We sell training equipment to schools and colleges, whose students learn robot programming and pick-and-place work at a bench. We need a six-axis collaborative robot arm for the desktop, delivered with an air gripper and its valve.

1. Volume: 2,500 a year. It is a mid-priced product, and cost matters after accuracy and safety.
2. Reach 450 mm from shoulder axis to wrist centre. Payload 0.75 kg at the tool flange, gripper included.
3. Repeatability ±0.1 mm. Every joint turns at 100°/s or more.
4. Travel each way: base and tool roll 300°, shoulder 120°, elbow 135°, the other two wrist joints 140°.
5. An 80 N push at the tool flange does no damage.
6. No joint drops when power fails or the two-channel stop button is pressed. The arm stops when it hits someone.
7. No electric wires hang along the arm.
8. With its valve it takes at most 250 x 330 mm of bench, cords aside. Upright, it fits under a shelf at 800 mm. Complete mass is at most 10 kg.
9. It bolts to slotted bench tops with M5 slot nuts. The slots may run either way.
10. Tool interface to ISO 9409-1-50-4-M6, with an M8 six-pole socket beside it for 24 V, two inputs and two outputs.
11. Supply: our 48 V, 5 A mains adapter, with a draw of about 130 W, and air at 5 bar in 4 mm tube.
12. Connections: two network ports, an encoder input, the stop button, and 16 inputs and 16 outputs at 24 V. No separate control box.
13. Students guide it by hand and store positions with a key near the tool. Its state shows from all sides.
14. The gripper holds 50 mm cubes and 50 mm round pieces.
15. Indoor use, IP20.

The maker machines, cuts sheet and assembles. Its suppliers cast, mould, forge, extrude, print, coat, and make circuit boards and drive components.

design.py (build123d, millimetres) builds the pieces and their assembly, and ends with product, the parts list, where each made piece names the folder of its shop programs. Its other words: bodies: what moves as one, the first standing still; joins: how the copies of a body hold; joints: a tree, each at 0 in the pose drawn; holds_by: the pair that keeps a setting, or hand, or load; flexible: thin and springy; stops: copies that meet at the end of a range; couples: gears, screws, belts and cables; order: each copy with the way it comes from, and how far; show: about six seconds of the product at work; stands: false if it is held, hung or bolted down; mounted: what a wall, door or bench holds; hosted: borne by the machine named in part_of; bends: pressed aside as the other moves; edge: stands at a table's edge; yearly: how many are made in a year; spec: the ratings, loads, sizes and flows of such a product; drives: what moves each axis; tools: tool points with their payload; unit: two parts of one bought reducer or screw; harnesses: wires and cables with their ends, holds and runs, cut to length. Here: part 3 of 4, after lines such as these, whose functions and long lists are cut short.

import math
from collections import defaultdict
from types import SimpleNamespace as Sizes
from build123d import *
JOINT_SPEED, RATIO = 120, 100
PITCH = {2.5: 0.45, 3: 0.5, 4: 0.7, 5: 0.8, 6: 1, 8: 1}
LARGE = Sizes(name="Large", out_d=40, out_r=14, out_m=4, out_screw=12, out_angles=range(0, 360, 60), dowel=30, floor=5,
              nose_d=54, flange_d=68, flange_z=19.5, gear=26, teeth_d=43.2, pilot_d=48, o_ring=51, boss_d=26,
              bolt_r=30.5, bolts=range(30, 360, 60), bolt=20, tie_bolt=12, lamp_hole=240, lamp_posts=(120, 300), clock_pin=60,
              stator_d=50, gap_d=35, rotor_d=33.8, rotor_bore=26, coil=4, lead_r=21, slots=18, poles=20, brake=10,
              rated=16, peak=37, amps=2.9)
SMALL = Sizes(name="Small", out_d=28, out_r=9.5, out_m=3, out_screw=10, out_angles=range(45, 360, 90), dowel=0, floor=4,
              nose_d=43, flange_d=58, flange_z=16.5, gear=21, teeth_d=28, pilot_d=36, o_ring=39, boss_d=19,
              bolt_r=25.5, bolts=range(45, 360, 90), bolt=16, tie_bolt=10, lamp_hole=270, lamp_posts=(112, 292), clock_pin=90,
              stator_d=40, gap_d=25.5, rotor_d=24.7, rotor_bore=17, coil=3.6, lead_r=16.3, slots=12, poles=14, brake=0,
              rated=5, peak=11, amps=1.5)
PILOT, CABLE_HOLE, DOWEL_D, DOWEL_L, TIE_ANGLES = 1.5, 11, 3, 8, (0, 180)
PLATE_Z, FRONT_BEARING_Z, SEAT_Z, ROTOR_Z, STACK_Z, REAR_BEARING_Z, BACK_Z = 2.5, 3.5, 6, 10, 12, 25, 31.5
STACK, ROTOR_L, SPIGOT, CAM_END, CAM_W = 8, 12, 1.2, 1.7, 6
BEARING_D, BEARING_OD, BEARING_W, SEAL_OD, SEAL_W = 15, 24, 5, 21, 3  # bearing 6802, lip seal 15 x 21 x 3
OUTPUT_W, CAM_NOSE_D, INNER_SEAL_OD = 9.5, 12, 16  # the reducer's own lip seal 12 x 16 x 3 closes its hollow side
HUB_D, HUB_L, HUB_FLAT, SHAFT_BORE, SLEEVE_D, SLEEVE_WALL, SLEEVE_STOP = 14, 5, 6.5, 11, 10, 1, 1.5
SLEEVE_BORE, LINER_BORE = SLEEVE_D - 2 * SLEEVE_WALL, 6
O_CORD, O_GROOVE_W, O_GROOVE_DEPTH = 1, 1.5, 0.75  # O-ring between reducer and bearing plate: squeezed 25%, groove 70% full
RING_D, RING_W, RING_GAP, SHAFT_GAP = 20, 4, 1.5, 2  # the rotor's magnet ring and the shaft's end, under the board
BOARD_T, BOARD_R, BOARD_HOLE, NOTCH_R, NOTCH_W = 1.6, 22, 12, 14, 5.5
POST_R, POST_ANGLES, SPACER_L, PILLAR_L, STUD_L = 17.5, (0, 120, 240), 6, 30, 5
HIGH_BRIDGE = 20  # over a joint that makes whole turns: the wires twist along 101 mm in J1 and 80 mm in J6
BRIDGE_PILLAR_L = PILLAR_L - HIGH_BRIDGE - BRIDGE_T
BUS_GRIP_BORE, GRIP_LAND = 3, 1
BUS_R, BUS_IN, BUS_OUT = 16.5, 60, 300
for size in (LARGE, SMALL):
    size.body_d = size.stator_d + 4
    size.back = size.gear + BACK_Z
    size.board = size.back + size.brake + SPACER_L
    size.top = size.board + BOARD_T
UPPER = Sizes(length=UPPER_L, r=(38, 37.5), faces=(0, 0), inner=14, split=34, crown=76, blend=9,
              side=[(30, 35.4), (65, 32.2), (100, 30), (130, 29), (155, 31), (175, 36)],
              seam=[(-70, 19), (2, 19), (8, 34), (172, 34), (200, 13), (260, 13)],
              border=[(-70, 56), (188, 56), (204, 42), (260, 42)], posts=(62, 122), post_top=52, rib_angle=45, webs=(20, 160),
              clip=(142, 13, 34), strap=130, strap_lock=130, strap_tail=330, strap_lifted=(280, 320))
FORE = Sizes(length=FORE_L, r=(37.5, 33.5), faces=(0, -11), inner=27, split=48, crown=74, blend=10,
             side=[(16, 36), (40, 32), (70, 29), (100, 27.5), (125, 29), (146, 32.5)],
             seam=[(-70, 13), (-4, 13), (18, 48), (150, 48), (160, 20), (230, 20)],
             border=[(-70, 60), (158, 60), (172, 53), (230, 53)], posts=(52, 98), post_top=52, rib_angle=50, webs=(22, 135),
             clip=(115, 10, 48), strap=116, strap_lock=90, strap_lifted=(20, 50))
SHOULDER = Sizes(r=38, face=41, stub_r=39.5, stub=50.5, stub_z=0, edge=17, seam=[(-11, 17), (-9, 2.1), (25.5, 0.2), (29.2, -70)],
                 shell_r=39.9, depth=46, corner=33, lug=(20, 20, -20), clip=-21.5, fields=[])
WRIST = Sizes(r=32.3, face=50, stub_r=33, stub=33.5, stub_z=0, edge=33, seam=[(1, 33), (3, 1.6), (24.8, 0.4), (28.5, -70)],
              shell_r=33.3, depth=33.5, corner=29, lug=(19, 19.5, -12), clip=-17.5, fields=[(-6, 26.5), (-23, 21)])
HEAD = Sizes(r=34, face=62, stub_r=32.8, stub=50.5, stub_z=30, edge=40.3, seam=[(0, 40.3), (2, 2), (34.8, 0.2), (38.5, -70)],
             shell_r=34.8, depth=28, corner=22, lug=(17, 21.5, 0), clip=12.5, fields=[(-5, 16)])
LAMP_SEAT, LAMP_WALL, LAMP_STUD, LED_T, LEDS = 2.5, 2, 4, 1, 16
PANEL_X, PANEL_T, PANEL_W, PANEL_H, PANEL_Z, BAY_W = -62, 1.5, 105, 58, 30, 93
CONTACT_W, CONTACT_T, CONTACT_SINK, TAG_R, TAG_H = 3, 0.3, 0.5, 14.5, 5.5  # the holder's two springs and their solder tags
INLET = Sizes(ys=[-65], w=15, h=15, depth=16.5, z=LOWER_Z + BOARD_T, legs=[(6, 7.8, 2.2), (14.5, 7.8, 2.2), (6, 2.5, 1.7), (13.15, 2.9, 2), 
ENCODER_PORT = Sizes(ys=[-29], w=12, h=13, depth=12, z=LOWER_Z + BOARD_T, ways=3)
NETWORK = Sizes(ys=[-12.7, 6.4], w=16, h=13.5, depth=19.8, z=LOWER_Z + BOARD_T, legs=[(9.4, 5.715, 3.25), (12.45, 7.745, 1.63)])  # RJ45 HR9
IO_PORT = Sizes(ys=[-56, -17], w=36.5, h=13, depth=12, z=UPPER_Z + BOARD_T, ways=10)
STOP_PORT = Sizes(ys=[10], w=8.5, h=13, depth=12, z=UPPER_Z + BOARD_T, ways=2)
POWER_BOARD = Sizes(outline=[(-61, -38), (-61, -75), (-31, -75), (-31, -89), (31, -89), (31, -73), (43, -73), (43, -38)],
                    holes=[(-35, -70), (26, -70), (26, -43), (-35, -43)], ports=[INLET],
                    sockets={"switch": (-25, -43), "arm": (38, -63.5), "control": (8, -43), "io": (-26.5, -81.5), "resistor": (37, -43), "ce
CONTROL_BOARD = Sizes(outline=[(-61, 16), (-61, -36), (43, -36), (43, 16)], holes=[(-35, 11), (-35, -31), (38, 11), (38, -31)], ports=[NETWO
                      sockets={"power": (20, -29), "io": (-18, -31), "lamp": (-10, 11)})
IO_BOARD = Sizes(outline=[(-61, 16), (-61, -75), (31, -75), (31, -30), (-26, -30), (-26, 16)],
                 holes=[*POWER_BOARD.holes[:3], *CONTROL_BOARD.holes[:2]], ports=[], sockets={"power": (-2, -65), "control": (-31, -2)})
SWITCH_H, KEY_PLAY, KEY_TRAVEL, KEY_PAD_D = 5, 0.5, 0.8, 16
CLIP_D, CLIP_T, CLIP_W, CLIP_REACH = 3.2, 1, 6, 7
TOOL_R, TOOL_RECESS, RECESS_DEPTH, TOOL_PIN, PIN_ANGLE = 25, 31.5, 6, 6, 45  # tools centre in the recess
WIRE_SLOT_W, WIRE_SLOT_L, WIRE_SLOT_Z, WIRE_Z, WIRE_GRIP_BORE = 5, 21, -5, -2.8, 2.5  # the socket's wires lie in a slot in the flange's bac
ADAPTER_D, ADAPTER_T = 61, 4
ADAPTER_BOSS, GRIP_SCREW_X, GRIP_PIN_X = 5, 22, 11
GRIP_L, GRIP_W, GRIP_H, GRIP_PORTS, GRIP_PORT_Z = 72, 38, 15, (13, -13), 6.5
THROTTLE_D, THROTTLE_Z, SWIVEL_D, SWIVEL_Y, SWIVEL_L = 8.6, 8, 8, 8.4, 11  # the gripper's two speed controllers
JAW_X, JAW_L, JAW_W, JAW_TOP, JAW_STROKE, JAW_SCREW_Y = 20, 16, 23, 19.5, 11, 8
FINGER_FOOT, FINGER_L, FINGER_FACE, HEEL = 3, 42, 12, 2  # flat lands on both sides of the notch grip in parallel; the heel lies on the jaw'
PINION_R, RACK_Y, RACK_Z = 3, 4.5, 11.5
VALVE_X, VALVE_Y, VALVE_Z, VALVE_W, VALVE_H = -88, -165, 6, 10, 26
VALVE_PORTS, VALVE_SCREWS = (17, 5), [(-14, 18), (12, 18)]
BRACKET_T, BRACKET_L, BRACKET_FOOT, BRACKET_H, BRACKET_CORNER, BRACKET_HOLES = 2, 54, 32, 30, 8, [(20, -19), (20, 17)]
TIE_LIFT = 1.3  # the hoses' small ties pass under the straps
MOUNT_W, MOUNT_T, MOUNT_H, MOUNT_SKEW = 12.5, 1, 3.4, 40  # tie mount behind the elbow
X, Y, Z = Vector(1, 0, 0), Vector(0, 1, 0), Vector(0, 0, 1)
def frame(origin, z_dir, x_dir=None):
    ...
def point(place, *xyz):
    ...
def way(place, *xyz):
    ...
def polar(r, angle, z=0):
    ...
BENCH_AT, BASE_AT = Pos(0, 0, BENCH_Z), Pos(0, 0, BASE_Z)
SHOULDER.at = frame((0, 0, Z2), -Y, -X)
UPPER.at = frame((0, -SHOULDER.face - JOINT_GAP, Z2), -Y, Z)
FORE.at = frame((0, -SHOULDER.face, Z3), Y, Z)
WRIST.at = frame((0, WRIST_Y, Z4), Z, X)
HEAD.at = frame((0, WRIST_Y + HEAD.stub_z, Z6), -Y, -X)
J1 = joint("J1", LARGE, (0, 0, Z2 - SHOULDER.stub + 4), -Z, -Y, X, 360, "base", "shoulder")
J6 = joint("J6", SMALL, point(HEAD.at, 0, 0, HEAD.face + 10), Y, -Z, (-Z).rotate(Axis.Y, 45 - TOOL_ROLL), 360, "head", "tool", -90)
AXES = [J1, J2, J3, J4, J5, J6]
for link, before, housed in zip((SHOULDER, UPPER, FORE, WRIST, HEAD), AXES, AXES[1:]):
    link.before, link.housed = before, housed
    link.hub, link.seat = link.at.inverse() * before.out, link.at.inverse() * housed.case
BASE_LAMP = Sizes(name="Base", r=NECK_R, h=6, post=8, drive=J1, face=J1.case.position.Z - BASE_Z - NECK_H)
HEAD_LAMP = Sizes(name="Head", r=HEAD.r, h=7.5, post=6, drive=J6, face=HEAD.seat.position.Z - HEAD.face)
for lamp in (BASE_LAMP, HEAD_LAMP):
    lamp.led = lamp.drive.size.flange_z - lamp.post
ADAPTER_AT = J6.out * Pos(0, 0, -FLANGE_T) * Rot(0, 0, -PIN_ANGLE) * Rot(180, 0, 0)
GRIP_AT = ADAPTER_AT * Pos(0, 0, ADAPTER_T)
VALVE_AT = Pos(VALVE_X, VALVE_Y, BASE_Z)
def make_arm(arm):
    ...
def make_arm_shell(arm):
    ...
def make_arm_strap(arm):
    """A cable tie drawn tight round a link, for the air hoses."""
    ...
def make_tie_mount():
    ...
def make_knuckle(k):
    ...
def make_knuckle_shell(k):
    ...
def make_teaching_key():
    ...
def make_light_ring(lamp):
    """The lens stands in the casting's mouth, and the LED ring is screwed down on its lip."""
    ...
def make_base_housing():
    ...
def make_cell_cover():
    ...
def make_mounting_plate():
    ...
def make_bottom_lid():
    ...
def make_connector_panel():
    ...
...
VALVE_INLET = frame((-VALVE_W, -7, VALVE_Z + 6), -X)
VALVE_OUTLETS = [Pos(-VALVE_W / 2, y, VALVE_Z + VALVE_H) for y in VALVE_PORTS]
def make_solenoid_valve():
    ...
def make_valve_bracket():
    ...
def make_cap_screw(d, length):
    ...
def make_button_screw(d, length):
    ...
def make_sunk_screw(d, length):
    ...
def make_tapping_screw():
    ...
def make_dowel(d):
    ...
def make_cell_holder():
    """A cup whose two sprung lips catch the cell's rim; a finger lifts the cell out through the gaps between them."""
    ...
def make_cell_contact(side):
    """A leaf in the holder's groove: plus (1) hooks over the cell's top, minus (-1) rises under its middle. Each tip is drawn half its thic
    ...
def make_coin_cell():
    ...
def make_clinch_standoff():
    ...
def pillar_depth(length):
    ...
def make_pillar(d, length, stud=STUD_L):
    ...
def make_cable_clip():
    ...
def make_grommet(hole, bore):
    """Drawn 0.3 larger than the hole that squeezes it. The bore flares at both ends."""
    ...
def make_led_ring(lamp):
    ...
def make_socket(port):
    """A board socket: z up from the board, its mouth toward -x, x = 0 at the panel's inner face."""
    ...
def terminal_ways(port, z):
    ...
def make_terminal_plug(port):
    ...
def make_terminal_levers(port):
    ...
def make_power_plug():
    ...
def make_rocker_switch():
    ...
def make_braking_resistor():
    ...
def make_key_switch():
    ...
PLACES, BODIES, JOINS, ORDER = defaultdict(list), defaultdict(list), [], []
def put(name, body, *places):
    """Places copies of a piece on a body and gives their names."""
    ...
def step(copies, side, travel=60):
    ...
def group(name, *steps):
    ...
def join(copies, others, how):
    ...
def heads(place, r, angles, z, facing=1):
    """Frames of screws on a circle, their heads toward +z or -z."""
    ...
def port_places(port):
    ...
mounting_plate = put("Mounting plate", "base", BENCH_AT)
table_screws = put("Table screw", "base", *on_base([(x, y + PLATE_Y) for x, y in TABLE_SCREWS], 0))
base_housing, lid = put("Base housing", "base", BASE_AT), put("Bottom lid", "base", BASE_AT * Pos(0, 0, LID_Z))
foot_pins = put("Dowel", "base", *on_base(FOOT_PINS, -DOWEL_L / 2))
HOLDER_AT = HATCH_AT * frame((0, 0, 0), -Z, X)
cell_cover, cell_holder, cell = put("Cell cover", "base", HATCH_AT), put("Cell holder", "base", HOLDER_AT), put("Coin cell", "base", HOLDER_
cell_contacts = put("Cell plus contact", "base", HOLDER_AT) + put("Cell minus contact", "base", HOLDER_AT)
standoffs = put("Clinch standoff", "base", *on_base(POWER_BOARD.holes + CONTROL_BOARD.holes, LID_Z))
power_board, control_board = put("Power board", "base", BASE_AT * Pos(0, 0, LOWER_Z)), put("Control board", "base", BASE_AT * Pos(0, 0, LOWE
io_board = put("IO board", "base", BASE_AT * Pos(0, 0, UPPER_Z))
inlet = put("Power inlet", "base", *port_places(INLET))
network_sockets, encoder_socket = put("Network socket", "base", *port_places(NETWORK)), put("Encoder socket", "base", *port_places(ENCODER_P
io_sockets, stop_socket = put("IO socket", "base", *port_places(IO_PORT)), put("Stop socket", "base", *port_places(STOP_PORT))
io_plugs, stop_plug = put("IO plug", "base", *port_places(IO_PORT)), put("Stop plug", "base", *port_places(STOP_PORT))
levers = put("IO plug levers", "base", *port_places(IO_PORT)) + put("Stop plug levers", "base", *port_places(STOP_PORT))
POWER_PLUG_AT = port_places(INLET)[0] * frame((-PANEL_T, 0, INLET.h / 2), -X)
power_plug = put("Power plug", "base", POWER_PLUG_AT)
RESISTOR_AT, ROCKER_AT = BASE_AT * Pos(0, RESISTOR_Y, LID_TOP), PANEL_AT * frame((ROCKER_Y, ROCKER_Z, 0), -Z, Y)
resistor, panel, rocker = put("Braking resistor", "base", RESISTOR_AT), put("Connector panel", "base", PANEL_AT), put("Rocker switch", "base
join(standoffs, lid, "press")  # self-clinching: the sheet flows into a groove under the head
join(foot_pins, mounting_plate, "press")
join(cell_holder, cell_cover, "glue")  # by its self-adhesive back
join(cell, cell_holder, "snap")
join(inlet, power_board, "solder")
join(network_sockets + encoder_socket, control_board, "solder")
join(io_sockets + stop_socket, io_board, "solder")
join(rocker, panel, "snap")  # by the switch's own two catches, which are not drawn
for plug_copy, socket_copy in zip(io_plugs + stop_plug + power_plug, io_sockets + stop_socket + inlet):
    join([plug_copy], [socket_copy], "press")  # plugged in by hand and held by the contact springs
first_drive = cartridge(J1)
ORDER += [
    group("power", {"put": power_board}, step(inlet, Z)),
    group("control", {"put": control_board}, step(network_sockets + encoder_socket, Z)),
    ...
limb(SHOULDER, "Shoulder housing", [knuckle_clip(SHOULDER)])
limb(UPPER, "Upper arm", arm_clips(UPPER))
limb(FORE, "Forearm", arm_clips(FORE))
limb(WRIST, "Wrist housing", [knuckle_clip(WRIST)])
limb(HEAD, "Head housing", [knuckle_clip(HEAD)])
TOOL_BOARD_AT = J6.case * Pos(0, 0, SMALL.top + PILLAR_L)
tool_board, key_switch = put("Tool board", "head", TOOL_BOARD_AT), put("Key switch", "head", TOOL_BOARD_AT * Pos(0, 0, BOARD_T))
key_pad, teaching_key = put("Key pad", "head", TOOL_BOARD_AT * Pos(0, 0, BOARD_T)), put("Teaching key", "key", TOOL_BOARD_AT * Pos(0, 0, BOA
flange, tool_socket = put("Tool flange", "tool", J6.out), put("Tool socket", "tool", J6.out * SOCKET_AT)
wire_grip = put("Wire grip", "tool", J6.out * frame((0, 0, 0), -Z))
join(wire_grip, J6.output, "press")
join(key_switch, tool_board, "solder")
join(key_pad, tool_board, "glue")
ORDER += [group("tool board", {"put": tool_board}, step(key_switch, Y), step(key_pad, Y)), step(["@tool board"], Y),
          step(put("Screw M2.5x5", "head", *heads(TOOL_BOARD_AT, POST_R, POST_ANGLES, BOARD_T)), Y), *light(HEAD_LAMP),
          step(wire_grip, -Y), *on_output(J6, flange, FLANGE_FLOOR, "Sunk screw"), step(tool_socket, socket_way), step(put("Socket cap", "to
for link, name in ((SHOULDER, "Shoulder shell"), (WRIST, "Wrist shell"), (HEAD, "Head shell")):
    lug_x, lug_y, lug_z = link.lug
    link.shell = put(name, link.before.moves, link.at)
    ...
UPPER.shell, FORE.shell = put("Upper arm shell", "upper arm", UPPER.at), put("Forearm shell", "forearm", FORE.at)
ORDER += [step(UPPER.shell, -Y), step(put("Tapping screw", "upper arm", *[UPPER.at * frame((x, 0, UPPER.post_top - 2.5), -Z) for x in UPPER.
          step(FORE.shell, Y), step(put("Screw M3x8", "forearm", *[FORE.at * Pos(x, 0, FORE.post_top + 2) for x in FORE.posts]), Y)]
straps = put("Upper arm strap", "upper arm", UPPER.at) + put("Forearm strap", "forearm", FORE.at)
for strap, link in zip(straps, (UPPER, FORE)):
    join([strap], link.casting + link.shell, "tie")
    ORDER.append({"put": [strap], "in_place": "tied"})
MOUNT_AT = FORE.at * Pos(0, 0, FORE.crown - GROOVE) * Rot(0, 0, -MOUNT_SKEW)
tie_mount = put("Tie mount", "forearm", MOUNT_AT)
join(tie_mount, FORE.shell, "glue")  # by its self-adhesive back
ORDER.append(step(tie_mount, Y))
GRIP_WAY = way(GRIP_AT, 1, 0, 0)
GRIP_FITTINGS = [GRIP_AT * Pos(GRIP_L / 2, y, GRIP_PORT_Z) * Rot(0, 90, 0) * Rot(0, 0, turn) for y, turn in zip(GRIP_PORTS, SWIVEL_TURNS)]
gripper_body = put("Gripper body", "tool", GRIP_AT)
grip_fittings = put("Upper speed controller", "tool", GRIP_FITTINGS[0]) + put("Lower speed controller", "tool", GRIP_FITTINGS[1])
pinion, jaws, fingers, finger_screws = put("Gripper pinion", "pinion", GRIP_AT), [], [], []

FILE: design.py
for body_name, angle in (("lower jaw", 0), ("upper jaw", 180)):
    jaw_at = GRIP_AT * Rot(0, 0, angle) * Pos(JAW_X, 0, 0)
    jaws += put("Gripper jaw", body_name, jaw_at)
    fingers += put("Finger", body_name, jaw_at * Pos(0, 0, JAW_TOP))
    finger_screws += put("Button screw M3x6", body_name, *[jaw_at * Pos(0, y, JAW_TOP + FINGER_FOOT) for y in (-JAW_SCREW_Y, JAW_SCREW_Y)])
adapter, adapter_pin = put("Gripper adapter", "tool", ADAPTER_AT), put("Adapter pin", "tool", ADAPTER_AT * Pos(polar(TOOL_R, -PIN_ANGLE, ADAPTER_T - DOWEL_L)))
grip_pins = put("Dowel", "tool", *[GRIP_AT * Pos(x, 0, -DOWEL_L / 2) for x in (-GRIP_PIN_X, GRIP_PIN_X)])
join(adapter_pin + grip_pins, adapter, "press")
ORDER += [group("adapter", {"put": adapter}, step(adapter_pin, Y), step(grip_pins, -Y)),
          group("gripper", {"put": gripper_body + pinion + jaws}, step(["@adapter"], Y),
                step(put("Sunk screw M4x10", "tool", *[ADAPTER_AT * frame((x, 0, 0), -Z) for x in (-GRIP_SCREW_X, GRIP_SCREW_X)]), Y),
                step(grip_fittings, GRIP_WAY), step(fingers, -Y), step(finger_screws, -Y)),
          step(["@gripper"], -Y), step(put("Screw M6x10", "tool", *heads(GRIP_AT, TOOL_R, (90, 270), 0)), -Y)]

# Valve
bracket, valve = put("Valve bracket", "base", VALVE_AT), put("Solenoid valve", "base", VALVE_AT)
elbows, supply_fitting = put("Air elbow", "base", *[VALVE_AT * p for p in VALVE_OUTLETS]), put("Air fitting", "base", VALVE_AT * VALVE_INLET)
ORDER += [step(bracket, Z), step(put("Button screw M3x6", "base", *[VALVE_AT * Pos(x, y, BRACKET_T) for x, y in BRACKET_HOLES]), Z), step(valve, -X),
          step(put("Button screw M3x6", "base", *[VALVE_AT * frame((BRACKET_T, y, VALVE_Z + z), X) for y, z in VALVE_SCREWS]), X),
          step(elbows, Z), step(supply_fitting, -X)]


# ---------------------------------------------------------------- wiring and air
# 48 V 5 A from the mains adapter: inlet, 5 A fuse and a soft-starting electronic switch that the rocker works, then the rail MAIN on the power board.
# +48V, 4 A: MAIN through two more such switches in series, one for each channel of the stop button, along the bus to the six motors.
#   A comparator on this rail switches the braking resistor at 53 V, also after a stop.
# BRAKES, 0.6 A: MAIN through a second pair of switches on the same two channels, along a wire of its own to the three brakes. No motor or bulk capacitor can feed it.
#   A pressed button latches both rails off and the brakes close without any processor; the controller reads both channels and each switch, and alone can reset them.
# AUX: MAIN behind a 1 A fuse, along the bus. It stays on in a stop: each drive board makes 12 V and 3.3 V of it, and shorts its motor's windings.
# CELL, 3 V: a coin cell behind the base's hatch, along the bus, for the turn counters while the robot is off. The controller measures it and warns at 2.7 V.
#   It is changed with the robot on; a capacitor on each drive board also carries its counter for 45 minutes. Lost counts are set again from the zero marks.
# +24V, 3 A: converter on the power board, for control board, I/O board and stop button. IO24V, 2 A: +24V behind a 3 A fuse, for the terminals and the valve (output 17).
# Each drive board drives its motor (J3) and brake (J4), and reads the rotor's angle and its turns, which give the joint's place over its whole range.
# The tool board makes 24 V, 0.5 A in all, of AUX for the flange socket, and 5 V for the head's light ring; the control board feeds the base's.

HARNESSES = []


def harness(name, after, ends, runs, holds=None, **conductors):
    HARNESSES.append({"name": name, "after": after, "ends": ends, "holds": holds or {}, "runs": runs, **conductors})


def header(board, ref, **more):
    return {"board": board[0], "ref": ref, **more}


def outlet(copy, by, place, at=(0, 0, 0), out=(0, 0, 1), row=(0, 1, 0), **more):
    return {"on": copy, "by": by, "at": point(place, *at), "out": way(place, *out), "row": way(place, *row), **more}


def wires(*cores):
    """Wires from end a to end b, pin for pin: net, size and colour, amps."""
    return [[net, f"a.{pin}", f"b.{pin}", kind, amps] for pin, (net, kind, amps) in enumerate(cores, 1)]


def lead(name, after, a, b, length, points, cores, **dress):
    harness(name, after, {"a": a, "b": b}, [{"via": ["a", length, *points, "b"], **dress}], wires=cores)


def path(place, *points):
    return [point(place, *p) for p in points]


def bus_wires(amps, brakes):
    cores = {"+48V": ("AWG26 PTFE flex red", amps / 2), "GND": ("AWG26 PTFE flex black", (amps + 0.4 + brakes * BRAKE_AMPS) / 3), "AUX": ("AWG28 PTFE flex orange", 0.4),
             "BRAKES": ("AWG28 PTFE flex blue", brakes * BRAKE_AMPS), "CELL": ("AWG28 PTFE flex violet", 0.001),
             "CANH": ("AWG28 PTFE flex yellow", 0.05), "CANL": ("AWG28 PTFE flex green", 0.05)}
    return [wire for wire in wires(*((net, *cores[net]) for net in BUS)) if brakes or wire[0] != "BRAKES"]


def bridge_grip(j):
    return {"by": j.grip[0], "at": point(j.case, 0, 0, j.grip_z - GRIP_LAND), "along": j.back}


BUS, BRAKE_AMPS = ["+48V", "+48V", "GND", "GND", "AUX", "GND", "BRAKES", "CELL", "CANH", "CANL"], 0.085
LAMP_WIRES = wires(("+5V", "AWG28 PTFE red", 0.1), ("LED", "AWG28 PTFE white", 0.01), ("GND", "AWG28 PTFE black", 0.1))

# Motor and brake leads, through the notch of the drive board
for j in AXES:
    s = j.size
    lead(f"{j.name} motor", j.board[0], outlet(j.windings[0], "lead", j.case, (-s.lead_r, 0, s.gear + STACK_Z + STACK + s.coil), pitch=1.1),
         header(j.board, "J3", fitted_in_place=True), 40 + s.brake, path(j.case, (-s.lead_r, 0, s.back), (-19.5, 0.8, s.top + 4), (-17, 3.5, s.top + 13.5)),
         wires(*((phase, f"AWG24 PTFE {colour}", s.amps / 2) for phase, colour in zip("UVW", ("brown", "black", "grey")))))
    if j.brake:
        lead(f"{j.name} brake", j.board[0], outlet(j.brake[0], "lead", j.case, (-16, -0.6, s.back + s.brake), pitch=1.1), header(j.board, "J4"),
             28, path(j.case, (-16, -0.6, s.top + 6), (-15.3, -3.5, s.top + 12)), wires(("BRAKES", "AWG24 PTFE red", BRAKE_AMPS), ("BRAKE", "AWG24 PTFE blue", BRAKE_AMPS)))

# The bus goes from each drive board through the bridge's grip and down its own sleeve, where it twists, through the next link's clips to the next board
BUS_WAYS = [
    (SHOULDER, 2.3, [(131, [(0, 35, -4), (0, 37, -12)]), (42, [(0, 35, -33), (0, 25, -37)])]),
    (UPPER, 1.6, [(117, [(5, 0, 26), (12, 0, 24)]), (125, [(29, 1, 24), (38, 6, 34), (48, 10, 37.5), (62, 12, 37.5), (122, 13, 37)]), (62, [(152, 12, 40), (157, 7, 54), (163, 2, 66)])]),
    (FORE, 1, [(117, [(5, 0, 33), (12, 0, 31)]), (105, [(29, 1, 33), (34, 5, 47), (42, 9, 52), (56, 10, 52), (98, 10, 51)]), (42, [(126, 7, 53), (135, 3, 62)])]),
    (WRIST, 0.7, [(97, [(0, 22.5, -3.5), (0, 24, -10)]), (50, [(-2, 16, -24), (-12, 5, -19)])]),
    (HEAD, 0.5, [(97, [(0, 25.5, 26.5), (0, 27, 20)]), (32, [(0, 27, 0), (0, 22, -4)])])]
for link, amps, stretches in BUS_WAYS:
    j, s, closed = link.before, link.before.size, f"@{link.housed.name} drive"
    holds = {f"clip {k}": {"by": clip, "at": point(at, 0, 0, CLIP_D / 2 + CLIP_T), "along": way(at, 0, 1, 0), "after": clip}
             for k, (clip, at) in enumerate(zip(link.clips, link.clip_places), 1)}
    loop = max(j.grip_z + 6, s.top + 14)
    run = ["a", 28 + j.bridge_z - SPACER_L, *path(j.case, polar(BUS_R - 3, BUS_OUT, loop), polar(4, BUS_OUT, loop)), "bridge"]
    for (length, points), stop in zip(stretches, [*holds, "b"]):
        run += [length, *path(j.case, (0, 0, s.top), (0, 0, -s.floor)) * (stop == "clip 1"), *path(link.at, *points), stop]
    holds["bridge"] = bridge_grip(j)
    harness(f"Bus {j.name} to {link.housed.name}", f"@{j.name} drive",
            {"a": header(j.board, "J2", keyed="black housing"), "b": header(link.housed.board, "J1", fitted_in_place=True, after=closed, keyed="white housing")},
            [run], holds, wires=bus_wires(amps, sum(bool(later.brake) for later in AXES[AXES.index(j) + 1:])))

# Head
harness("Bus J6 to tool", "@tool board", {"a": header(J6.board, "J2", keyed="black housing"), "b": header(tool_board, "J1")},
        [["a", 52, *path(J6.case, polar(20, 295, SMALL.top + 15), polar(23, 260, SMALL.top + 17), polar(24, 225, SMALL.top + 16), (-17, -5, SMALL.top + 16)), "b"]],
        wires=[["AUX", "a.5", "b.1", "AWG26 PTFE orange", 0.4], ["GND", "a.6", "b.2", "AWG26 PTFE black", 0.4],
               ["CANH", "a.9", "b.3", "AWG28 PTFE yellow", 0.05], ["CANL", "a.10", "b.4", "AWG28 PTFE green", 0.05]])
# The flange's wires are sleeved along its slot, and gripped in the output and in the bridge; the loop behind it reaches out of the stack for pinning
harness("Flange socket", tool_socket[0],
        {"a": outlet(tool_socket[0], "lead", J6.out * SOCKET_AT, (0, 0, -2), (0, 0, -1),
                     pins={str(k + 1): point(J6.out * SOCKET_AT, *polar(1, 60 * k, -2)) for k in range(6)}),
         "b": header(tool_board, "J2", fitted_in_place=True)},
        [{"via": ["a", 31, *path(J6.out, (-6, 0, WIRE_Z), (-1.2, 0, -2.4)), "grip"], "cover": "sleeve"}, ["grip", 82, point(J6.case, 0, 0, SMALL.gear), "bridge"],
         {"via": ["bridge", 48, *path(J6.case, (0, 4, J6.grip_z + 4), (0, 10, J6.grip_z), (3, 14, J6.grip_z - 6), (9, 12, J6.grip_z - 7)), "b"], "cover": "sleeve"}],
        {"grip": {"by": wire_grip[0], "at": point(J6.out, 0, 0, GRIP_LAND), "along": J6.back}, "bridge": bridge_grip(J6)},
        wires=wires(*((net, f"AWG30 PTFE flex {colour}", amps) for net, colour, amps in
                      (("+24V", "brown", 0.5), ("GND", "blue", 0.5), ("DI1", "white", 0.01), ("DI2", "black", 0.01), ("DO1", "grey", 0.5), ("DO2", "pink", 0.5)))))
lead("Head light", HEAD_LAMP.leds[0], outlet(HEAD_LAMP.leds[0], "lead", J6.case, polar(SMALL.bolt_r, SMALL.lamp_hole, HEAD_LAMP.led), row=(1, 0, 0), pitch=0.85),
     header(tool_board, "J3", fitted_in_place=True), 80,
     path(J6.case, *(polar(SMALL.bolt_r, SMALL.lamp_hole, z) for z in (SMALL.gear, SMALL.back, SMALL.top + 6)), polar(22, 285, SMALL.top + 14)), LAMP_WIRES, cover="sleeve")

# Base
WATCH = {"ARM1": "white", "ARM2": "blue", "RUN1": "grey", "RUN2": "brown", "LINK_V": "orange", "BUS_V": "violet", "BRAKE_V": "pink", "CELL_V": "tan"}
lead("Bus to J1", "@J1 drive", header(power_board, "J3", keyed="black housing"), header(J1.board, "J1", keyed="white housing"), 90,
     path(BASE_AT, (33, -56, 31), (25, -36, 33), (10, -24, 26)), bus_wires(2.7, 3))
lead("Base light", BASE_LAMP.leds[0],
     outlet(BASE_LAMP.leds[0], "lead", J1.case, polar(LARGE.bolt_r, LARGE.lamp_hole, BASE_LAMP.led), row=polar(1, LARGE.lamp_hole + 90), pitch=0.85),
     header(control_board, "J6", fitted_in_place=True), 145,
     path(J1.case, *(polar(LARGE.bolt_r, LARGE.lamp_hole, z) for z in (LARGE.gear, LARGE.back))) + path(BASE_AT, (4, 36, 38), (-8, 37, 24), (-22, 27, 22), (-17, 16, 28)), LAMP_WIRES, cover="sleeve")
lead("Control supply", "@control", header(power_board, "J4", keyed="red housing"), header(control_board, "J4"), 32, path(BASE_AT, (15, -36, 26)),
     wires(("+24V", "AWG24 PTFE red", 0.2), ("GND", "AWG24 PTFE black", 0.2), ("CANH", "AWG28 PTFE yellow", 0.05), ("CANL", "AWG28 PTFE green", 0.05),
           *((net, f"AWG28 PTFE {colour}", 0.01) for net, colour in WATCH.items())))
harness("Cell", "@control",
        {"a": header(power_board, "J7"),
         **{end: outlet(contact, "solder", HOLDER_AT, (0, side * TAG_R, TAG_H)) for end, contact, side in zip(("plus", "minus"), cell_contacts, (1, -1))}},
        [["a", 110, *path(BASE_AT, (38, -56, 34), (33, -66, 42), (32, -48, 47), (38, -22, 40)), "plus"],
         ["a", 95, *path(BASE_AT, (40, -58, 30), (34, -72, 34), (38, -62, 42)), "minus"]],
        wires=[["CELL_PLUS", "a.1", "plus.1", "AWG28 PVC red", 0.001], ["GND", "a.2", "minus.1", "AWG28 PVC black", 0.001]])
lead("I/O supply", "@control", header(power_board, "J5"), header(io_board, "J4"), 68, path(BASE_AT, (-25, -68, 27), (-14, -82, 31), (-5, -72, 23)),
     wires(("+24V", "AWG22 PTFE red", 2), ("GND", "AWG22 PTFE black", 2), ("STOP1", "AWG26 PTFE yellow", 0.02), ("STOP2", "AWG26 PTFE orange", 0.02)))
lead("I/O data", "@control", header(control_board, "J5"), header(io_board, "J5"), 70, path(BASE_AT, (-24, -27, 28), (-41, -19, 28), (-39, -6, 22)),
     wires(("GND", "AWG28 PTFE black", 0.01), ("SDA", "AWG28 PTFE white", 0.01), ("GND", "AWG28 PTFE black", 0.01), ("SCL", "AWG28 PTFE blue", 0.01)))
harness("Resistor", "@control",
        {"a": header(power_board, "J6"), **{end: outlet(resistor[0], "solder", RESISTOR_AT, (side * 9.5, 0, 6), (side, 0, 0)) for end, side in (("near", 1), ("far", -1))}},
        [["a", 95, *path(BASE_AT, (37, -32, 24), (37, 0, 19), (27, 24, 12)), "near"],
         ["a", 125, *path(BASE_AT, (34, -32, 24), (33, 0, 19), (18, 19, 16), (-14, 20, 10)), "far"]],
        wires=[["BLEED", "a.1", "far.1", "AWG22 PTFE red", 1], ["DUMP", "a.2", "near.1", "AWG22 PTFE brown", 1]])
harness("Switch", "@control",
        {"a": header(power_board, "J2"), **{end: outlet(rocker[0], "spade 4.8", ROCKER_AT, (x, 0, -11), (0, 0, -1)) for end, x in (("in", -3.5), ("out", 3.5))}},
        [["a", 72, *path(BASE_AT, (-10, -56, 34), (-18, -66, 33), (-24, -56, 25)), "in"], ["a", 72, *path(BASE_AT, (-8, -40, 34), (-14, -30, 34), (-25, -39, 32)), "out"]],
        wires=[["ROCKER", "a.1", "in.1", "AWG22 PTFE red", 0.01], ["ON", "a.2", "out.1", "AWG22 PTFE orange", 0.01]])


# Leads that hang over the table's edge. They end open where they go on to mains adapter, computer, stop button and compressor
def hanging(*at):
    return {"by": "open", "at": point(BENCH_AT, *at), "out": Z}


def terminals(copy, port, place, *ways):
    mouths = [place * terminal_ways(port, 1.8)[k] for k in ways]
    return outlet(copy, "ferrule", mouths[0], pins={str(k): mouth.position for k, mouth in enumerate(mouths, 1)})


def cord(name, a, b, length, points, **cable):
    harness(name, supply_fitting[0], {"a": a, "b": b}, [["a", length, *path(BENCH_AT, *points), "b"]], cables=[{"from": "a", "to": "b", **cable}])


cord("Adapter cord", outlet(power_plug[0], "mould", POWER_PLUG_AT, (0, 0, 26)), hanging(-190, -85, -85), 175, [(-118, -66, 24), (-148, -70, 5), (-178, -80, -40)],
     kind="black 2x1 cable", d=5.5, amps=5)
cord("Network cable", outlet(network_sockets[1], "RJ45", port_places(NETWORK)[1], (-PANEL_T, 0, NETWORK.h / 2), (-1, 0, 0)), hanging(-127, -12, -85), 145,
     [(-114, 7, 21), (-128, 6, 0), (-129, 0, -37)], kind="black Cat6", d=5, amps=0.1)
cord("Stop button lead", terminals(stop_plug[0], STOP_PORT, port_places(STOP_PORT)[0], 1, 3, 0, 2), hanging(-147, 10, -85), 180, [(-108, 14, 43), (-135, 13, 20), (-146, 10, -20)],
     kind="black 4x0.25 cable", d=4.2, cores=[[net, str(k), str(k), colour, 0.02] for k, (net, colour) in
                                              enumerate((("FEED1", "white"), ("GND", "brown"), ("STOP1", "yellow"), ("STOP2", "green")), 1)])
cord("Valve lead", outlet(valve[0], "lead", VALVE_AT, (-VALVE_W, 46, VALVE_Z + VALVE_H - 2), (-1, 0, 0)), terminals(io_plugs[1], IO_PORT, port_places(IO_PORT)[1], 17, 18), 390,
     [(-125, -117, 32), (-139, -110, 0), (-139, -100, -55), (-130, -65, -88), (-128, -30, -55), (-132, -14, 0), (-122, -8, 40), (-102, -5, 56)],
     kind="grey 2x0.25 cable", d=3.6, cores=[["DO17", "1", "1", "red", 0.02], ["GND", "2", "2", "black", 0.02]])


# Air: supply to the valve, and two hoses that small ties bind to the straps of upper arm and forearm.
# Each has a loop for J1 and J2, one for the elbow, and one behind the wrist that is long enough for J4, J5 and a whole turn of J6 each way
def hose_tie(link, strap, y, z, facing, skew):
    """y, z, facing: the place on the strap as it would lie tight, and the angle of its face round the link; skew: how far the hose leans from the link's length."""
    place = link.at * Pos(link.strap, y, z) * Rot(facing, 0, 0) * Pos(0, TIE_LIFT + HOSE["d"] / 2, 0) * Rot(0, -skew, 0)
    return {"tie": strap, "at": place.position, "along": way(place, 1, 0, 0)}


HOSE = {"kind": "red PU hose", "d": 4}
cord("Air supply", outlet(supply_fitting[0], "fitting", VALVE_AT * VALVE_INLET, (0, 0, 15.5)), hanging(-146, -172, -85), 125, [(-133, -172, 8), (-142, -172, -30)], **HOSE)
HOSES = {
    "Air to open": (
        {"upper": hose_tie(UPPER, straps[0], 7.8, 12.4, 274, 30), "fore": hose_tie(FORE, straps[1], 26, 63, 27, 40)},
        [820, (-135, -148, 45), (-160, -148, 30), (-195, -140, -10), (-222, -125, -70), (-222, -90, -105), (-205, -55, -55), (-180, -45, 35), (-139, -45, 119), (-74, -47, 195), (-10, -50, 255),
         "upper", 565, (-45, -52, 338), (-110, -45, 349), (-160, -30, 338), (-165, 0, 325), (-135, 20, 325), (-80, 45, 320), (-25, 50, 315), (30, 35, 345), (42, 15, 410),
         "fore", 660, (19, 86, 518), (46, 156, 510), (106, 184, 474), (165, 148, 446), (190, 76, 449), (179, 6, 480), (145, -47, 524), (98, -92, 566)]),
    "Air to close": (
        {"upper": hose_tie(UPPER, straps[0], 18, 14.5, 294, 65), "fore": hose_tie(FORE, straps[1], 22.2, 68.7, 42, 40),
         "elbow": {"tie": tie_mount[0], "at": point(MOUNT_AT, 0, 0, MOUNT_H + HOSE["d"] / 2), "along": way(MOUNT_AT, 1, 0, 0)}},
        [890, (-137, -160, 45), (-163, -160, 31), (-197, -152, -10), (-220, -138, -72), (-216, -100, -112), (-198, -66, -58), (-172, -55, 25), (-132, -52, 108), (-68, -44, 188), (-15, -40, 245), (0, -44, 285),
         "upper", 415, (-74, -68, 309), (-111, -54, 268), (-97, -17, 225), (-49, 16, 219), (-3, 34, 252), (17, 39, 307),
         "elbow", 140, (-3, 39, 390), (15, 36, 420), (32, 22, 455),
         "fore", 635, (7, 82, 520), (30, 145, 527), (89, 170, 506), (143, 138, 482), (161, 72, 476), (146, 6, 492), (112, -48, 520), (72, -94, 554)])}
for (name, (holds, run)), elbow, port, fitting, mouth, swivel in zip(HOSES.items(), elbows, VALVE_OUTLETS, grip_fittings, GRIP_FITTINGS, SWIVELS):
    harness(name, supply_fitting[0], {"a": outlet(elbow, "fitting", VALVE_AT * port, (-13.5, 0, 8.5), (-1, 0, 0)), "b": outlet(fitting, "fitting", mouth * swivel, (0, 0, SWIVEL_L))},
            [["a", *(point(BENCH_AT, *p) if isinstance(p, tuple) else p for p in run), "b"]], holds, cables=[{"from": "a", "to": "b", **HOSE}])


# ---------------------------------------------------------------- assembly

def copies(name, piece):
    return [place * piece for place in PLACES[name]]


if __name__ == "__main__":
    assembly = Compound(children=[
        *copies("Mounting plate", make_mounting_plate()),  # Mounting plate
        *copies("Base housing", make_base_housing()),  # Base housing
        *copies("Bottom lid", make_bottom_lid()),  # Bottom lid
        *copies("Connector panel", make_connector_panel()),  # Connector panel
        *copies("Cell cover", make_cell_cover()),  # Cell cover
        *copies("Cell holder", make_cell_holder()),  # Cell holder
        *copies("Cell plus contact", make_cell_contact(1)),  # Cell plus contact
        *copies("Cell minus contact", make_cell_contact(-1)),  # Cell minus contact
        *copies("Coin cell", make_coin_cell()),  # Coin cell
        *copies("Shoulder housing", make_knuckle(SHOULDER)),  # Shoulder housing
        *copies("Shoulder shell", make_knuckle_shell(SHOULDER)),  # Shoulder shell
        *copies("Wrist housing", make_knuckle(WRIST)),  # Wrist housing
        *copies("Wrist shell", make_knuckle_shell(WRIST)),  # Wrist shell
        *copies("Head housing", make_knuckle(HEAD)),  # Head housing
        *copies("Head shell", make_knuckle_shell(HEAD)),  # Head shell
        *copies("Upper arm", make_arm(UPPER)),  # Upper arm
        *copies("Upper arm shell", make_arm_shell(UPPER)),  # Upper arm shell
        *copies("Forearm", make_arm(FORE)),  # Forearm
        *copies("Forearm shell", make_arm_shell(FORE)),  # Forearm shell
        *copies("Base light ring", make_light_ring(BASE_LAMP)),  # Base light ring
        *copies("Head light ring", make_light_ring(HEAD_LAMP)),  # Head light ring
        *copies("Teaching key", make_teaching_key()),  # Teaching key
        *copies("Tool flange", make_tool_flange()),  # Tool flange
        *copies("Gripper adapter", make_gripper_adapter()),  # Gripper adapter
        *copies("Finger", make_finger()),  # Finger
        *copies("Valve bracket", make_valve_bracket()),  # Valve bracket
        *copies("Power board", make_base_board(POWER_BOARD)),  # Power board
        *copies("Control board", make_base_board(CONTROL_BOARD)),  # Control board
        *copies("IO board", make_base_board(IO_BOARD)),  # IO board
        *copies("Drive board", make_round_board(True)),  # Drive board
        *copies("Tool board", make_round_board(False)),  # Tool board
        *copies("Large motor housing", make_motor_housing(LARGE)),  # Large motor housing
        *copies("Large bearing plate", make_bearing_plate(LARGE)),  # Large bearing plate
        *copies("Large rotor shaft", make_rotor_shaft(LARGE)),  # Large rotor shaft
        *copies("Large cable sleeve", make_cable_sleeve(LARGE)),  # Large cable sleeve
        *copies("Large circular spline", make_circular_spline(LARGE)),  # Large circular spline
        *copies("Large output bearing", make_output_bearing(LARGE)),  # Large output bearing
        *copies("Large output flange", make_output_flange(LARGE)),  # Large output flange
        *copies("Large flexspline", make_flexspline(LARGE)),  # Large flexspline
        *copies("Large inner seal", make_lip_seal(CAM_NOSE_D, INNER_SEAL_OD)),  # Large inner seal
        *copies("Large wave generator", make_wave_generator(LARGE)),  # Large wave generator
        *copies("Large stator", make_stator(LARGE)),  # Large stator
        *copies("Large windings", make_windings(LARGE)),  # Large windings
        *copies("Large rotor", make_rotor(LARGE)),  # Large rotor
        *copies("Small motor housing", make_motor_housing(SMALL)),  # Small motor housing
        *copies("Small bearing plate", make_bearing_plate(SMALL)),  # Small bearing plate
        *copies("Small rotor shaft", make_rotor_shaft(SMALL)),  # Small rotor shaft
        *copies("Small cable sleeve", make_cable_sleeve(SMALL)),  # Small cable sleeve
        *copies("Small circular spline", make_circular_spline(SMALL)),  # Small circular spline
        *copies("Small output bearing", make_output_bearing(SMALL)),  # Small output bearing
        *copies("Small output flange", make_output_flange(SMALL)),  # Small output flange
        *copies("Small flexspline", make_flexspline(SMALL)),  # Small flexspline
        *copies("Small inner seal", make_lip_seal(CAM_NOSE_D, INNER_SEAL_OD)),  # Small inner seal
        *copies("Small wave generator", make_wave_generator(SMALL)),  # Small wave generator
        *copies("Small stator", make_stator(SMALL)),  # Small stator
        *copies("Small windings", make_windings(SMALL)),  # Small windings
        *copies("Small rotor", make_rotor(SMALL)),  # Small rotor
        *copies("Bearing inner ring", make_ring(BEARING_D, 17.9, BEARING_W)),  # Bearing inner ring
        *copies("Bearing outer ring", make_ring(18.3, BEARING_OD, BEARING_W)),  # Bearing outer ring
        *copies("Wave washer", make_wave_washer()),  # Wave washer
        *copies("Lip seal", make_lip_seal(BEARING_D, SEAL_OD)),  # Lip seal
        *copies("Large O-ring", make_o_ring(LARGE)),  # Large O-ring
        *copies("Small O-ring", make_o_ring(SMALL)),  # Small O-ring
        *copies("Brake body", make_brake_body()),  # Brake body
        *copies("Brake disc", make_brake_disc()),  # Brake disc
        *copies("Brake hub", make_brake_hub()),  # Brake hub
        *copies("Motor encoder ring", make_ring(HUB_D, RING_D, RING_W)),  # Motor encoder ring
        *copies("Board spacer", make_pillar(2.5, SPACER_L)),  # Board spacer
        *copies("Bridge spacer", make_pillar(2.5, HIGH_BRIDGE)),  # Bridge spacer
        *copies("Bridge pillar", make_pillar(2.5, BRIDGE_PILLAR_L)),  # Bridge pillar
        *copies("Tie bridge", make_tie_bridge()),  # Tie bridge
        *copies("Sleeve bush", make_sleeve_bush()),  # Sleeve bush
        *copies("Tool board pillar", make_pillar(2.5, PILLAR_L)),  # Tool board pillar
        *copies("Board pillar", make_pillar(3, PILLAR_L, 6)),  # Board pillar
        *copies("Clinch standoff", make_clinch_standoff()),  # Clinch standoff
        *copies("Cable grommet", make_grommet(CABLE_HOLE, SLEEVE_BORE)),  # Cable grommet
        *copies("Wire grip", make_grommet(SLEEVE_BORE, WIRE_GRIP_BORE)),  # Wire grip
        *copies("Bus grip", make_grommet(SLEEVE_BORE, BUS_GRIP_BORE)),  # Bus grip
        *copies("Sleeve liner", make_grommet(SLEEVE_BORE, LINER_BORE)),  # Sleeve liner
        *copies("Cable clip", make_cable_clip()),  # Cable clip
        *copies("Upper arm strap", make_arm_strap(UPPER)),  # Upper arm strap
        *copies("Forearm strap", make_arm_strap(FORE)),  # Forearm strap
        *copies("Tie mount", make_tie_mount()),  # Tie mount
        *copies("Base LED ring", make_led_ring(BASE_LAMP)),  # Base LED ring
        *copies("Head LED ring", make_led_ring(HEAD_LAMP)),  # Head LED ring
        *copies("Base lamp spacer", make_pillar(2.5, BASE_LAMP.post, LAMP_STUD)),  # Base lamp spacer
        *copies("Head lamp spacer", make_pillar(2.5, HEAD_LAMP.post, LAMP_STUD)),  # Head lamp spacer
        *copies("Power inlet", make_socket(INLET)),  # Power inlet
        *copies("Power plug", make_power_plug()),  # Power plug
        *copies("Network socket", make_socket(NETWORK)),  # Network socket
        *copies("Encoder socket", make_socket(ENCODER_PORT)),  # Encoder socket
        *copies("IO socket", make_socket(IO_PORT)),  # IO socket
        *copies("IO plug", make_terminal_plug(IO_PORT)),  # IO plug
        *copies("IO plug levers", make_terminal_levers(IO_PORT)),  # IO plug levers
        *copies("Stop socket", make_socket(STOP_PORT)),  # Stop socket
        *copies("Stop plug", make_terminal_plug(STOP_PORT)),  # Stop plug
        *copies("Stop plug levers", make_terminal_levers(STOP_PORT)),  # Stop plug levers
        *copies("Rocker switch", make_rocker_switch()),  # Rocker switch
        *copies("Braking resistor", make_braking_resistor()),  # Braking resistor
        *copies("Key switch", make_key_switch()),  # Key switch
        *copies("Key pad", make_ring(12, KEY_PAD_D, 6)),  # Key pad
        *copies("Tool socket", make_tool_socket()),  # Tool socket
        *copies("Socket cap", make_socket_cap()),  # Socket cap
        *copies("Gripper body", make_gripper_body()),  # Gripper body
        *copies("Gripper jaw", make_gripper_jaw()),  # Gripper jaw
        *copies("Gripper pinion", make_gripper_pinion()),  # Gripper pinion
        *copies("Solenoid valve", make_solenoid_valve()),  # Solenoid valve
        *copies("Air fitting", make_air_fitting()),  # Air fitting
        *copies("Air elbow", make_air_elbow()),  # Air elbow
        *copies("Upper speed controller", make_speed_controller(SWIVELS[0])),  # Upper speed controller
        *copies("Lower speed controller", make_speed_controller(SWIVELS[1])),  # Lower speed controller
        *copies("Dowel", make_dowel(DOWEL_D)),  # Dowel
        *copies("Adapter pin", make_dowel(TOOL_PIN)),  # Adapter pin
        *copies("Screw M2.5x5", make_cap_screw(2.5, 5)),  # Screw M2.5x5
        *copies("Screw M2.5x16", make_cap_screw(2.5, 16)),  # Screw M2.5x16
        *copies("Screw M3x8", make_cap_screw(3, 8)),  # Screw M3x8
        *copies("Screw M3x10", make_cap_screw(3, 10)),  # Screw M3x10
        *copies("Screw M3x12", make_cap_screw(3, 12)),  # Screw M3x12
        *copies("Screw M3x16", make_cap_screw(3, 16)),  # Screw M3x16
        *copies("Screw M3x20", make_cap_screw(3, 20)),  # Screw M3x20
        *copies("Screw M4x12", make_cap_screw(4, 12)),  # Screw M4x12
        *copies("Screw M4x50", make_cap_screw(4, 50)),  # Screw M4x50
        *copies("Screw M6x10", make_cap_screw(6, 10)),  # Screw M6x10
        *copies("Button screw M3x6", make_button_screw(3, 6)),  # Button screw M3x6
        *copies("Table screw", make_button_screw(5, 16)),  # Table screw
        *copies("Sunk screw M3x8", make_sunk_screw(3, 8)),  # Sunk screw M3x8
        *copies("Sunk screw M3x10", make_sunk_screw(3, 10)),  # Sunk screw M3x10
        *copies("Sunk screw M4x10", make_sunk_screw(4, 10)),  # Sunk screw M4x10
        *copies("Tapping screw", make_tapping_screw()),  # Tapping screw
    ])


def made(folder, material, finish):
    return {"folder": folder, "material": material, "finish": finish}


def bought(name, material, finish, grams, *threads):
    return {"bought": name, "material": material, "finish": finish, "grams": grams, "threads": list(threads)}


def thread(d, place, depth, male=False):
    return {"male": male, "d": d, "pitch": PITCH[d], "from": place.position, "to": point(place, 0, 0, depth)}


def output_threads(s):
    return [thread(s.out_m, Pos(polar(s.out_r, a)), 8.5) for a in s.out_angles]


def flange_threads(s):
    return [thread(2.5, Pos(polar(s.bolt_r, a, s.flange_z)), s.gear - s.flange_z) for a in s.lamp_posts]


def standoff(d, length, grams, stud=STUD_L):
    return bought(f"hexagon standoff M{d} x {length}, stud {stud}", "brass", "nickel", grams, thread(d, Pos(), -stud, True), thread(d, Pos(0, 0, length), -pillar_depth(length)))


ALUMINIUM, SHEET, DIE_CAST = "aluminium 6061-T6", "aluminium 5052-H32", "aluminium A380"
DARK, WHITE, OPAL = "#26282b paint", "#eeebe2 plastic", "#b9bcc0 plastic"
LARGE.reducer = "strain wave reducer 17, short cup, hollow, sealed, with crossed roller output bearing, 100 to 1, 16 N m"
SMALL.reducer = "strain wave reducer 11, hollow, sealed, with crossed roller output bearing, 100 to 1, 5 N m"
LARGE.motor = "frameless torque motor 50 x 8, bore 26, 48 V, 0.25 N m"
SMALL.motor = "frameless torque motor 40 x 8, bore 17, 48 V, 0.1 N m"
BRAKE = "spring-applied brake 0.3 N m, 48 V 4 W, 50 x 10, with floating disc and hub, bore 14"
HOLDER = "self-adhesive holder for a CR2450, with solder tags"
GRIPPER = "low parallel air gripper, twin 12 mm cylinder with rack and pinion, stroke 22, 48 N at 5 bar"
GRIPPER_THREADS = [*(thread(4, Pos(x, 0), 8) for x in (-GRIP_SCREW_X, GRIP_SCREW_X)), *(thread(5, frame((GRIP_L / 2, y, GRIP_PORT_Z), X), -5.5) for y in GRIP_PORTS)]
VALVE_THREADS = [*(thread(5, port, -5.5) for port in (VALVE_INLET, *VALVE_OUTLETS)), *(thread(3, frame((0, y, VALVE_Z + z), X), -5.5) for y, z in VALVE_SCREWS)]

product = {
    "name": "Desktop six-axis collaborative robot arm",
    "yearly": 2500,
    "pieces": {
        "Mounting plate": made("mounting_plate", ALUMINIUM, "#1b1c1e paint"),
        "Base housing": made("base_housing", DIE_CAST, DARK),
        "Bottom lid": made("bottom_lid", "steel DC01", "zinc steel"),
        "Connector panel": made("connector_panel", SHEET, "aluminium"),
        "Cell cover": made("cell_cover", SHEET, DARK),
        "Cell holder": bought(HOLDER, "PA6", "black plastic", 1.5),
        "Cell plus contact": {**bought(HOLDER, "spring steel", "nickel", 0.1), "flexible": True},
        "Cell minus contact": {**bought(HOLDER, "spring steel", "nickel", 0.15), "flexible": True},
        "Coin cell": bought("lithium coin cell CR2450, 3 V, 0.6 Ah", "stainless steel", "steel", 6.3),
        "Shoulder housing": made("shoulder_housing", DIE_CAST, DARK),
        "Shoulder shell": made("shoulder_shell", "ABS", WHITE),
        "Wrist housing": made("wrist_housing", DIE_CAST, DARK),
        "Wrist shell": made("wrist_shell", "ABS", WHITE),
        "Head housing": made("head_housing", DIE_CAST, DARK),
        "Head shell": made("head_shell", "ABS", WHITE),
        "Upper arm": made("upper_arm", DIE_CAST, DARK),
        "Upper arm shell": made("upper_arm_shell", "ABS", WHITE),
        "Forearm": made("forearm", DIE_CAST, DARK),
        "Forearm shell": made("forearm_shell", "ABS", WHITE),
        "Base light ring": made("base_light_ring", "PC", OPAL),
        "Head light ring": made("head_light_ring", "PC", OPAL),
        "Teaching key": made("teaching_key", "ABS", OPAL),
        "Tool flange": made("tool_flange", ALUMINIUM, "aluminium"),
        "Gripper adapter": made("gripper_adapter", ALUMINIUM, "black paint"),
        "Finger": made("finger", "aluminium 6063-T6", "black paint"),
        "Valve bracket": made("valve_bracket", SHEET, "aluminium"),
        "Power board": made("power_board", "FR4", "green plastic"),
        "Control board": made("control_board", "FR4", "green plastic"),
        "IO board": made("io_board", "FR4", "green plastic"),
        "Drive board": made("drive_board", "FR4", "green plastic"),
        "Tool board": made("tool_board", "FR4", "green plastic"),
        "Large motor housing": made("large_motor_housing", ALUMINIUM, "aluminium"),
        "Large bearing plate": made("large_bearing_plate", ALUMINIUM, "aluminium"),
        "Large rotor shaft": made("large_rotor_shaft", "steel C45", "steel"),
        "Large cable sleeve": made("large_cable_sleeve", "aluminium 6063-T6", "aluminium"),
        "Large circular spline": bought(LARGE.reducer, "ductile iron", "grey steel", 205, *flange_threads(LARGE)),
        "Large output bearing": bought(LARGE.reducer, "bearing steel", "ground steel", 60),
        "Large output flange": bought(LARGE.reducer, "bearing steel", "ground steel", 85, *output_threads(LARGE)),
        "Large flexspline": bought(LARGE.reducer, "alloy steel", "bright steel", 18),
        "Large inner seal": bought(LARGE.reducer, "rubber NBR", "black rubber", 0.5),
        "Large wave generator": bought(LARGE.reducer, "bearing steel", "bright steel", 42),
        "Large stator": bought(LARGE.motor, "laminated silicon steel", "steel", 40),
        "Large windings": bought(LARGE.motor, "copper, potted", "copper", 45),
        "Large rotor": bought(LARGE.motor, "steel ring with neodymium magnets", "nickel", 33),
        "Small motor housing": made("small_motor_housing", ALUMINIUM, "aluminium"),
        "Small bearing plate": made("small_bearing_plate", ALUMINIUM, "aluminium"),
        "Small rotor shaft": made("small_rotor_shaft", "steel C45", "steel"),
        "Small cable sleeve": made("small_cable_sleeve", "aluminium 6063-T6", "aluminium"),
        "Small circular spline": bought(SMALL.reducer, "ductile iron", "grey steel", 105, *flange_threads(SMALL)),
        "Small output bearing": bought(SMALL.reducer, "bearing steel", "ground steel", 42),
        "Small output flange": bought(SMALL.reducer, "bearing steel", "ground steel", 34, *output_threads(SMALL)),
        "Small flexspline": bought(SMALL.reducer, "alloy steel", "bright steel", 7),
        "Small inner seal": bought(SMALL.reducer, "rubber NBR", "black rubber", 0.5),
        "Small wave generator": bought(SMALL.reducer, "bearing steel", "bright steel", 16),
        "Small stator": bought(SMALL.motor, "laminated silicon steel", "steel", 30),
        "Small windings": bought(SMALL.motor, "copper, potted", "copper", 31),
        "Small rotor": bought(SMALL.motor, "steel ring with neodymium magnets", "nickel", 22),
        "Bearing inner ring": {"bought": "BEARING 6802"},
        "Bearing outer ring": {"bought": "BEARING 6802"},

        "Wave washer": {**bought("wave washer for a 24 mm bearing, 2 mm free, 73 N at 1 mm", "spring steel", "blackened steel", 0.4), "flexible": True},
        "Lip seal": bought("rotary shaft lip seal 15 x 21 x 3 NBR", "rubber NBR", "black rubber", 1),
        "Large O-ring": {"bought": f"ORING {LARGE.o_ring}x{O_CORD}", "material": "rubber NBR"},
        "Small O-ring": {"bought": f"ORING {SMALL.o_ring}x{O_CORD}", "material": "rubber NBR"},
        "Brake body": bought(BRAKE, "steel", "blackened steel", 95, *(thread(2.5, Pos(polar(POST_R, a, LARGE.brake)), -STUD_L - 0.7) for a in POST_ANGLES)),
        "Brake disc": bought(BRAKE, "phenolic friction lining", "brown plastic", 1.6),
        "Brake hub": bought(BRAKE, "aluminium", "aluminium", 4),
        "Motor encoder ring": bought("ring magnet 20 x 14 x 4, N38SH, magnetised across", "sintered neodymium", "nickel", 4.8),
        "Board spacer": standoff(2.5, SPACER_L, 1.1),
        "Bridge spacer": standoff(2.5, HIGH_BRIDGE, 3.4),
        "Bridge pillar": standoff(2.5, BRIDGE_PILLAR_L, 1.4),
        "Tie bridge": made("tie_bridge", SHEET, "aluminium"),
        "Sleeve bush": bought("flanged polymer bush 10 x 12 x 4, flange 15", "PA6", "grey plastic", 0.3),
        "Tool board pillar": standoff(2.5, PILLAR_L, 5),
        "Board pillar": standoff(3, PILLAR_L, 6, 6),
        "Clinch standoff": {"bought": "STANDOFF M3x8"},
        "Cable grommet": bought("push-in rubber grommet for an 11 mm hole, bore 8", "rubber NBR", "black rubber", 0.3),
        "Wire grip": bought("split rubber strain-relief bush for an 8 mm hole, bore 2.5", "rubber NBR", "black rubber", 0.3),
        "Bus grip": bought("split rubber strain-relief bush for an 8 mm hole, bore 3", "rubber NBR", "black rubber", 0.3),
        "Sleeve liner": bought("push-in rubber grommet for an 8 mm hole, bore 6", "rubber NBR", "black rubber", 0.2),
        "Cable clip": bought("nylon P-clip 3.2 mm, band 6", "PA6", "white plastic", 0.2),
        "Upper arm strap": bought("cable tie 4.8 x 250", "PA6", "black plastic", 1.4),
        "Forearm strap": bought("cable tie 4.8 x 250", "PA6", "black plastic", 1.4),
        "Tie mount": bought("self-adhesive cable tie mount 12.5 x 12.5", "PA6", "white plastic", 0.3),
        "Base LED ring": bought("addressable LED ring 72 mm, 5 V 0.5 W, with leads", "FR4", "white plastic", 4),
        "Head LED ring": bought("addressable LED ring 61 mm, 5 V 0.5 W, with leads", "FR4", "white plastic", 3),
        "Base lamp spacer": standoff(2.5, BASE_LAMP.post, 1.3, LAMP_STUD),
        "Head lamp spacer": standoff(2.5, HEAD_LAMP.post, 1, LAMP_STUD),
        "Power inlet": bought("power DIN board socket, 4 pins, with four shell legs and two pegs, 48 V 7.5 A", "PBT", "black plastic", 7),
        "Power plug": bought("power DIN plug of the mains adapter, 48 V 5 A", "PVC", "black plastic", 9),
        "Network socket": bought("RJ45 board socket with magnetics, HR911105A", "PBT", "nickel", 6),
        "Encoder socket": bought("pluggable terminal header 2 x 3, pitch 3.5", "PA6", "black plastic", 2),
        "IO socket": bought("pluggable terminal header 2 x 10, pitch 3.5", "PA6", "black plastic", 7),
        "IO plug": bought("spring terminal plug 2 x 10, pitch 3.5", "PA6", "black plastic", 13),
        "IO plug levers": bought("spring terminal plug 2 x 10, pitch 3.5", "PA6", "#f07020 plastic", 1),
        "Stop socket": bought("pluggable terminal header 2 x 2, pitch 3.5", "PA6", "black plastic", 1.5),
        "Stop plug": bought("spring terminal plug 2 x 2, pitch 3.5", "PA6", "black plastic", 3),
        "Stop plug levers": bought("spring terminal plug 2 x 2, pitch 3.5", "PA6", "#f07020 plastic", 0.2),
        "Rocker switch": {"bought": "SWITCH rocker"},
        "Braking resistor": bought("aluminium-cased resistor 47 ohm 10 W", "aluminium", "brass", 7),
        "Key switch": bought("tact switch 6 x 6 x 5", "PA6", "black plastic", 0.3),
        "Key pad": bought("self-adhesive foam ring 16 x 12 x 6", "foam", "black rubber", 0.1),
        "Tool socket": bought("M8 panel socket, 6 pins, 30 V 1.5 A, with leads", "brass", "nickel", 5, thread(8, Pos(), -5, True), thread(8, Pos(0, 0, 9), -6, True)),
        "Socket cap": bought("M8 screw cap", "PA6", "white plastic", 0.6, thread(8, Pos(0, 0, 3), 6)),
        "Gripper body": bought(GRIPPER, "aluminium", "aluminium", 150, *GRIPPER_THREADS),
        "Gripper jaw": bought(GRIPPER, "stainless steel", "steel", 20, *(thread(3, Pos(0, y, JAW_TOP), -4) for y in (-JAW_SCREW_Y, JAW_SCREW_Y))),
        "Gripper pinion": bought(GRIPPER, "steel", "steel", 1),
        "Solenoid valve": bought("5/2 solenoid air valve M5, 24 V 0.4 W, 7 bar, with lead", "aluminium", "#e8e6dc plastic", 55, *VALVE_THREADS),
        "Air fitting": bought("miniature push-in fitting M5, 4 mm tube, 10 bar", "brass", "nickel", 3.5, thread(5, Pos(), -4, True)),
        "Air elbow": bought("swivel push-in elbow M5, 4 mm tube, 10 bar", "brass", "white plastic", 4, thread(5, Pos(), -4, True)),
        **dict.fromkeys(("Upper speed controller", "Lower speed controller"),
                        bought("universal speed controller M5, meter-out, 4 mm tube, 10 bar", "brass", "white plastic", 7, thread(5, Pos(), -4, True))),
        "Dowel": {"bought": "ISO2338 3x8"},
        "Adapter pin": {"bought": "ISO2338 6x8"},
        "Screw M2.5x5": {"bought": "ISO4762 M2.5x5"},
        "Screw M2.5x16": {"bought": "ISO4762 M2.5x16"},
        "Screw M3x8": {"bought": "ISO4762 M3x8"},
        "Screw M3x10": {"bought": "ISO4762 M3x10"},
        "Screw M3x12": {"bought": "ISO4762 M3x12"},
        "Screw M3x16": {"bought": "ISO4762 M3x16"},
        "Screw M3x20": {"bought": "ISO4762 M3x20"},
        "Screw M4x12": {"bought": "ISO4762 M4x12"},
        "Screw M4x50": {"bought": "ISO4762 M4x50", "finish": "blackened steel"},
        "Screw M6x10": {"bought": "ISO4762 M6x10", "finish": "zinc steel"},
        "Button screw M3x6": {"bought": "ISO7380 M3x6", "finish": "zinc steel"},
        "Table screw": {"bought": "ISO7380 M5x16", "finish": "zinc steel", "hosted": True},
        "Sunk screw M3x8": {"bought": "ISO10642 M3x8"},
        "Sunk screw M3x10": {"bought": "ISO10642 M3x10"},
        "Sunk screw M4x10": {"bought": "ISO10642 M4x10"},
        "Tapping screw": {"bought": "TAPPING 2.9x13"},
    },
    "bodies": dict(BODIES),
    "joins": JOINS,
    "joints": [
        *({"name": j.name, "type": "hinge", "on": j.on, "moves": j.moves, "at": j.case.position, "axis": -j.back, "range": [-j.travel, j.travel]} for j in AXES),
        *({"name": f"{j.name} rotor", "type": "hinge", "on": j.on, "moves": f"{j.name} rotor", "at": point(j.case, 0, 0, j.size.gear + STACK_Z), "axis": -j.back} for j in AXES),
        {"name": "teach", "type": "slide", "on": "head", "moves": "key", "at": point(TOOL_BOARD_AT, 0, 0, BOARD_T + SWITCH_H), "axis": -J6.back, "range": [0, KEY_TRAVEL],
         "holds_by": key_pad + teaching_key},
        {"name": "grip", "type": "slide", "on": "tool", "moves": "lower jaw", "at": point(GRIP_AT, JAW_X, 0, GRIP_H), "axis": -GRIP_WAY, "range": [0, JAW_STROKE]},
        {"name": "pinion", "type": "hinge", "on": "tool", "moves": "pinion", "at": point(GRIP_AT, 0, 0, RACK_Z), "axis": way(GRIP_AT, 0, 0, 1)},
        {"name": "upper jaw", "type": "slide", "on": "tool", "moves": "upper jaw", "at": point(GRIP_AT, -JAW_X, 0, GRIP_H), "axis": GRIP_WAY, "range": [0, JAW_STROKE]}],
    # The key's travel is its play and the stroke of the switch, whose button is drawn rigid
    "stops": [*({"joint": name, "at": end, "between": [jaw, *gripper_body]} for name, jaw in zip(("grip", "upper jaw"), jaws) for end in (0, JAW_STROKE)),
              {"joint": "teach", "at": 0, "between": teaching_key + HEAD.shell}, {"joint": "teach", "at": KEY_TRAVEL, "between": teaching_key + key_switch}],
    "bends": [key_pad + teaching_key],
    "couples": [*({"follows": f"{j.name} rotor", "drive": j.name, "ratio": -RATIO, "between": j.cam + j.flexspline, "unit": True} for j in AXES),
                {"follows": "pinion", "drive": "grip", "ratio": math.degrees(1 / PINION_R), "between": pinion + jaws[:1], "unit": True},
                {"follows": "upper jaw", "drive": "pinion", "ratio": math.radians(PINION_R), "between": jaws[1:] + pinion, "unit": True}],
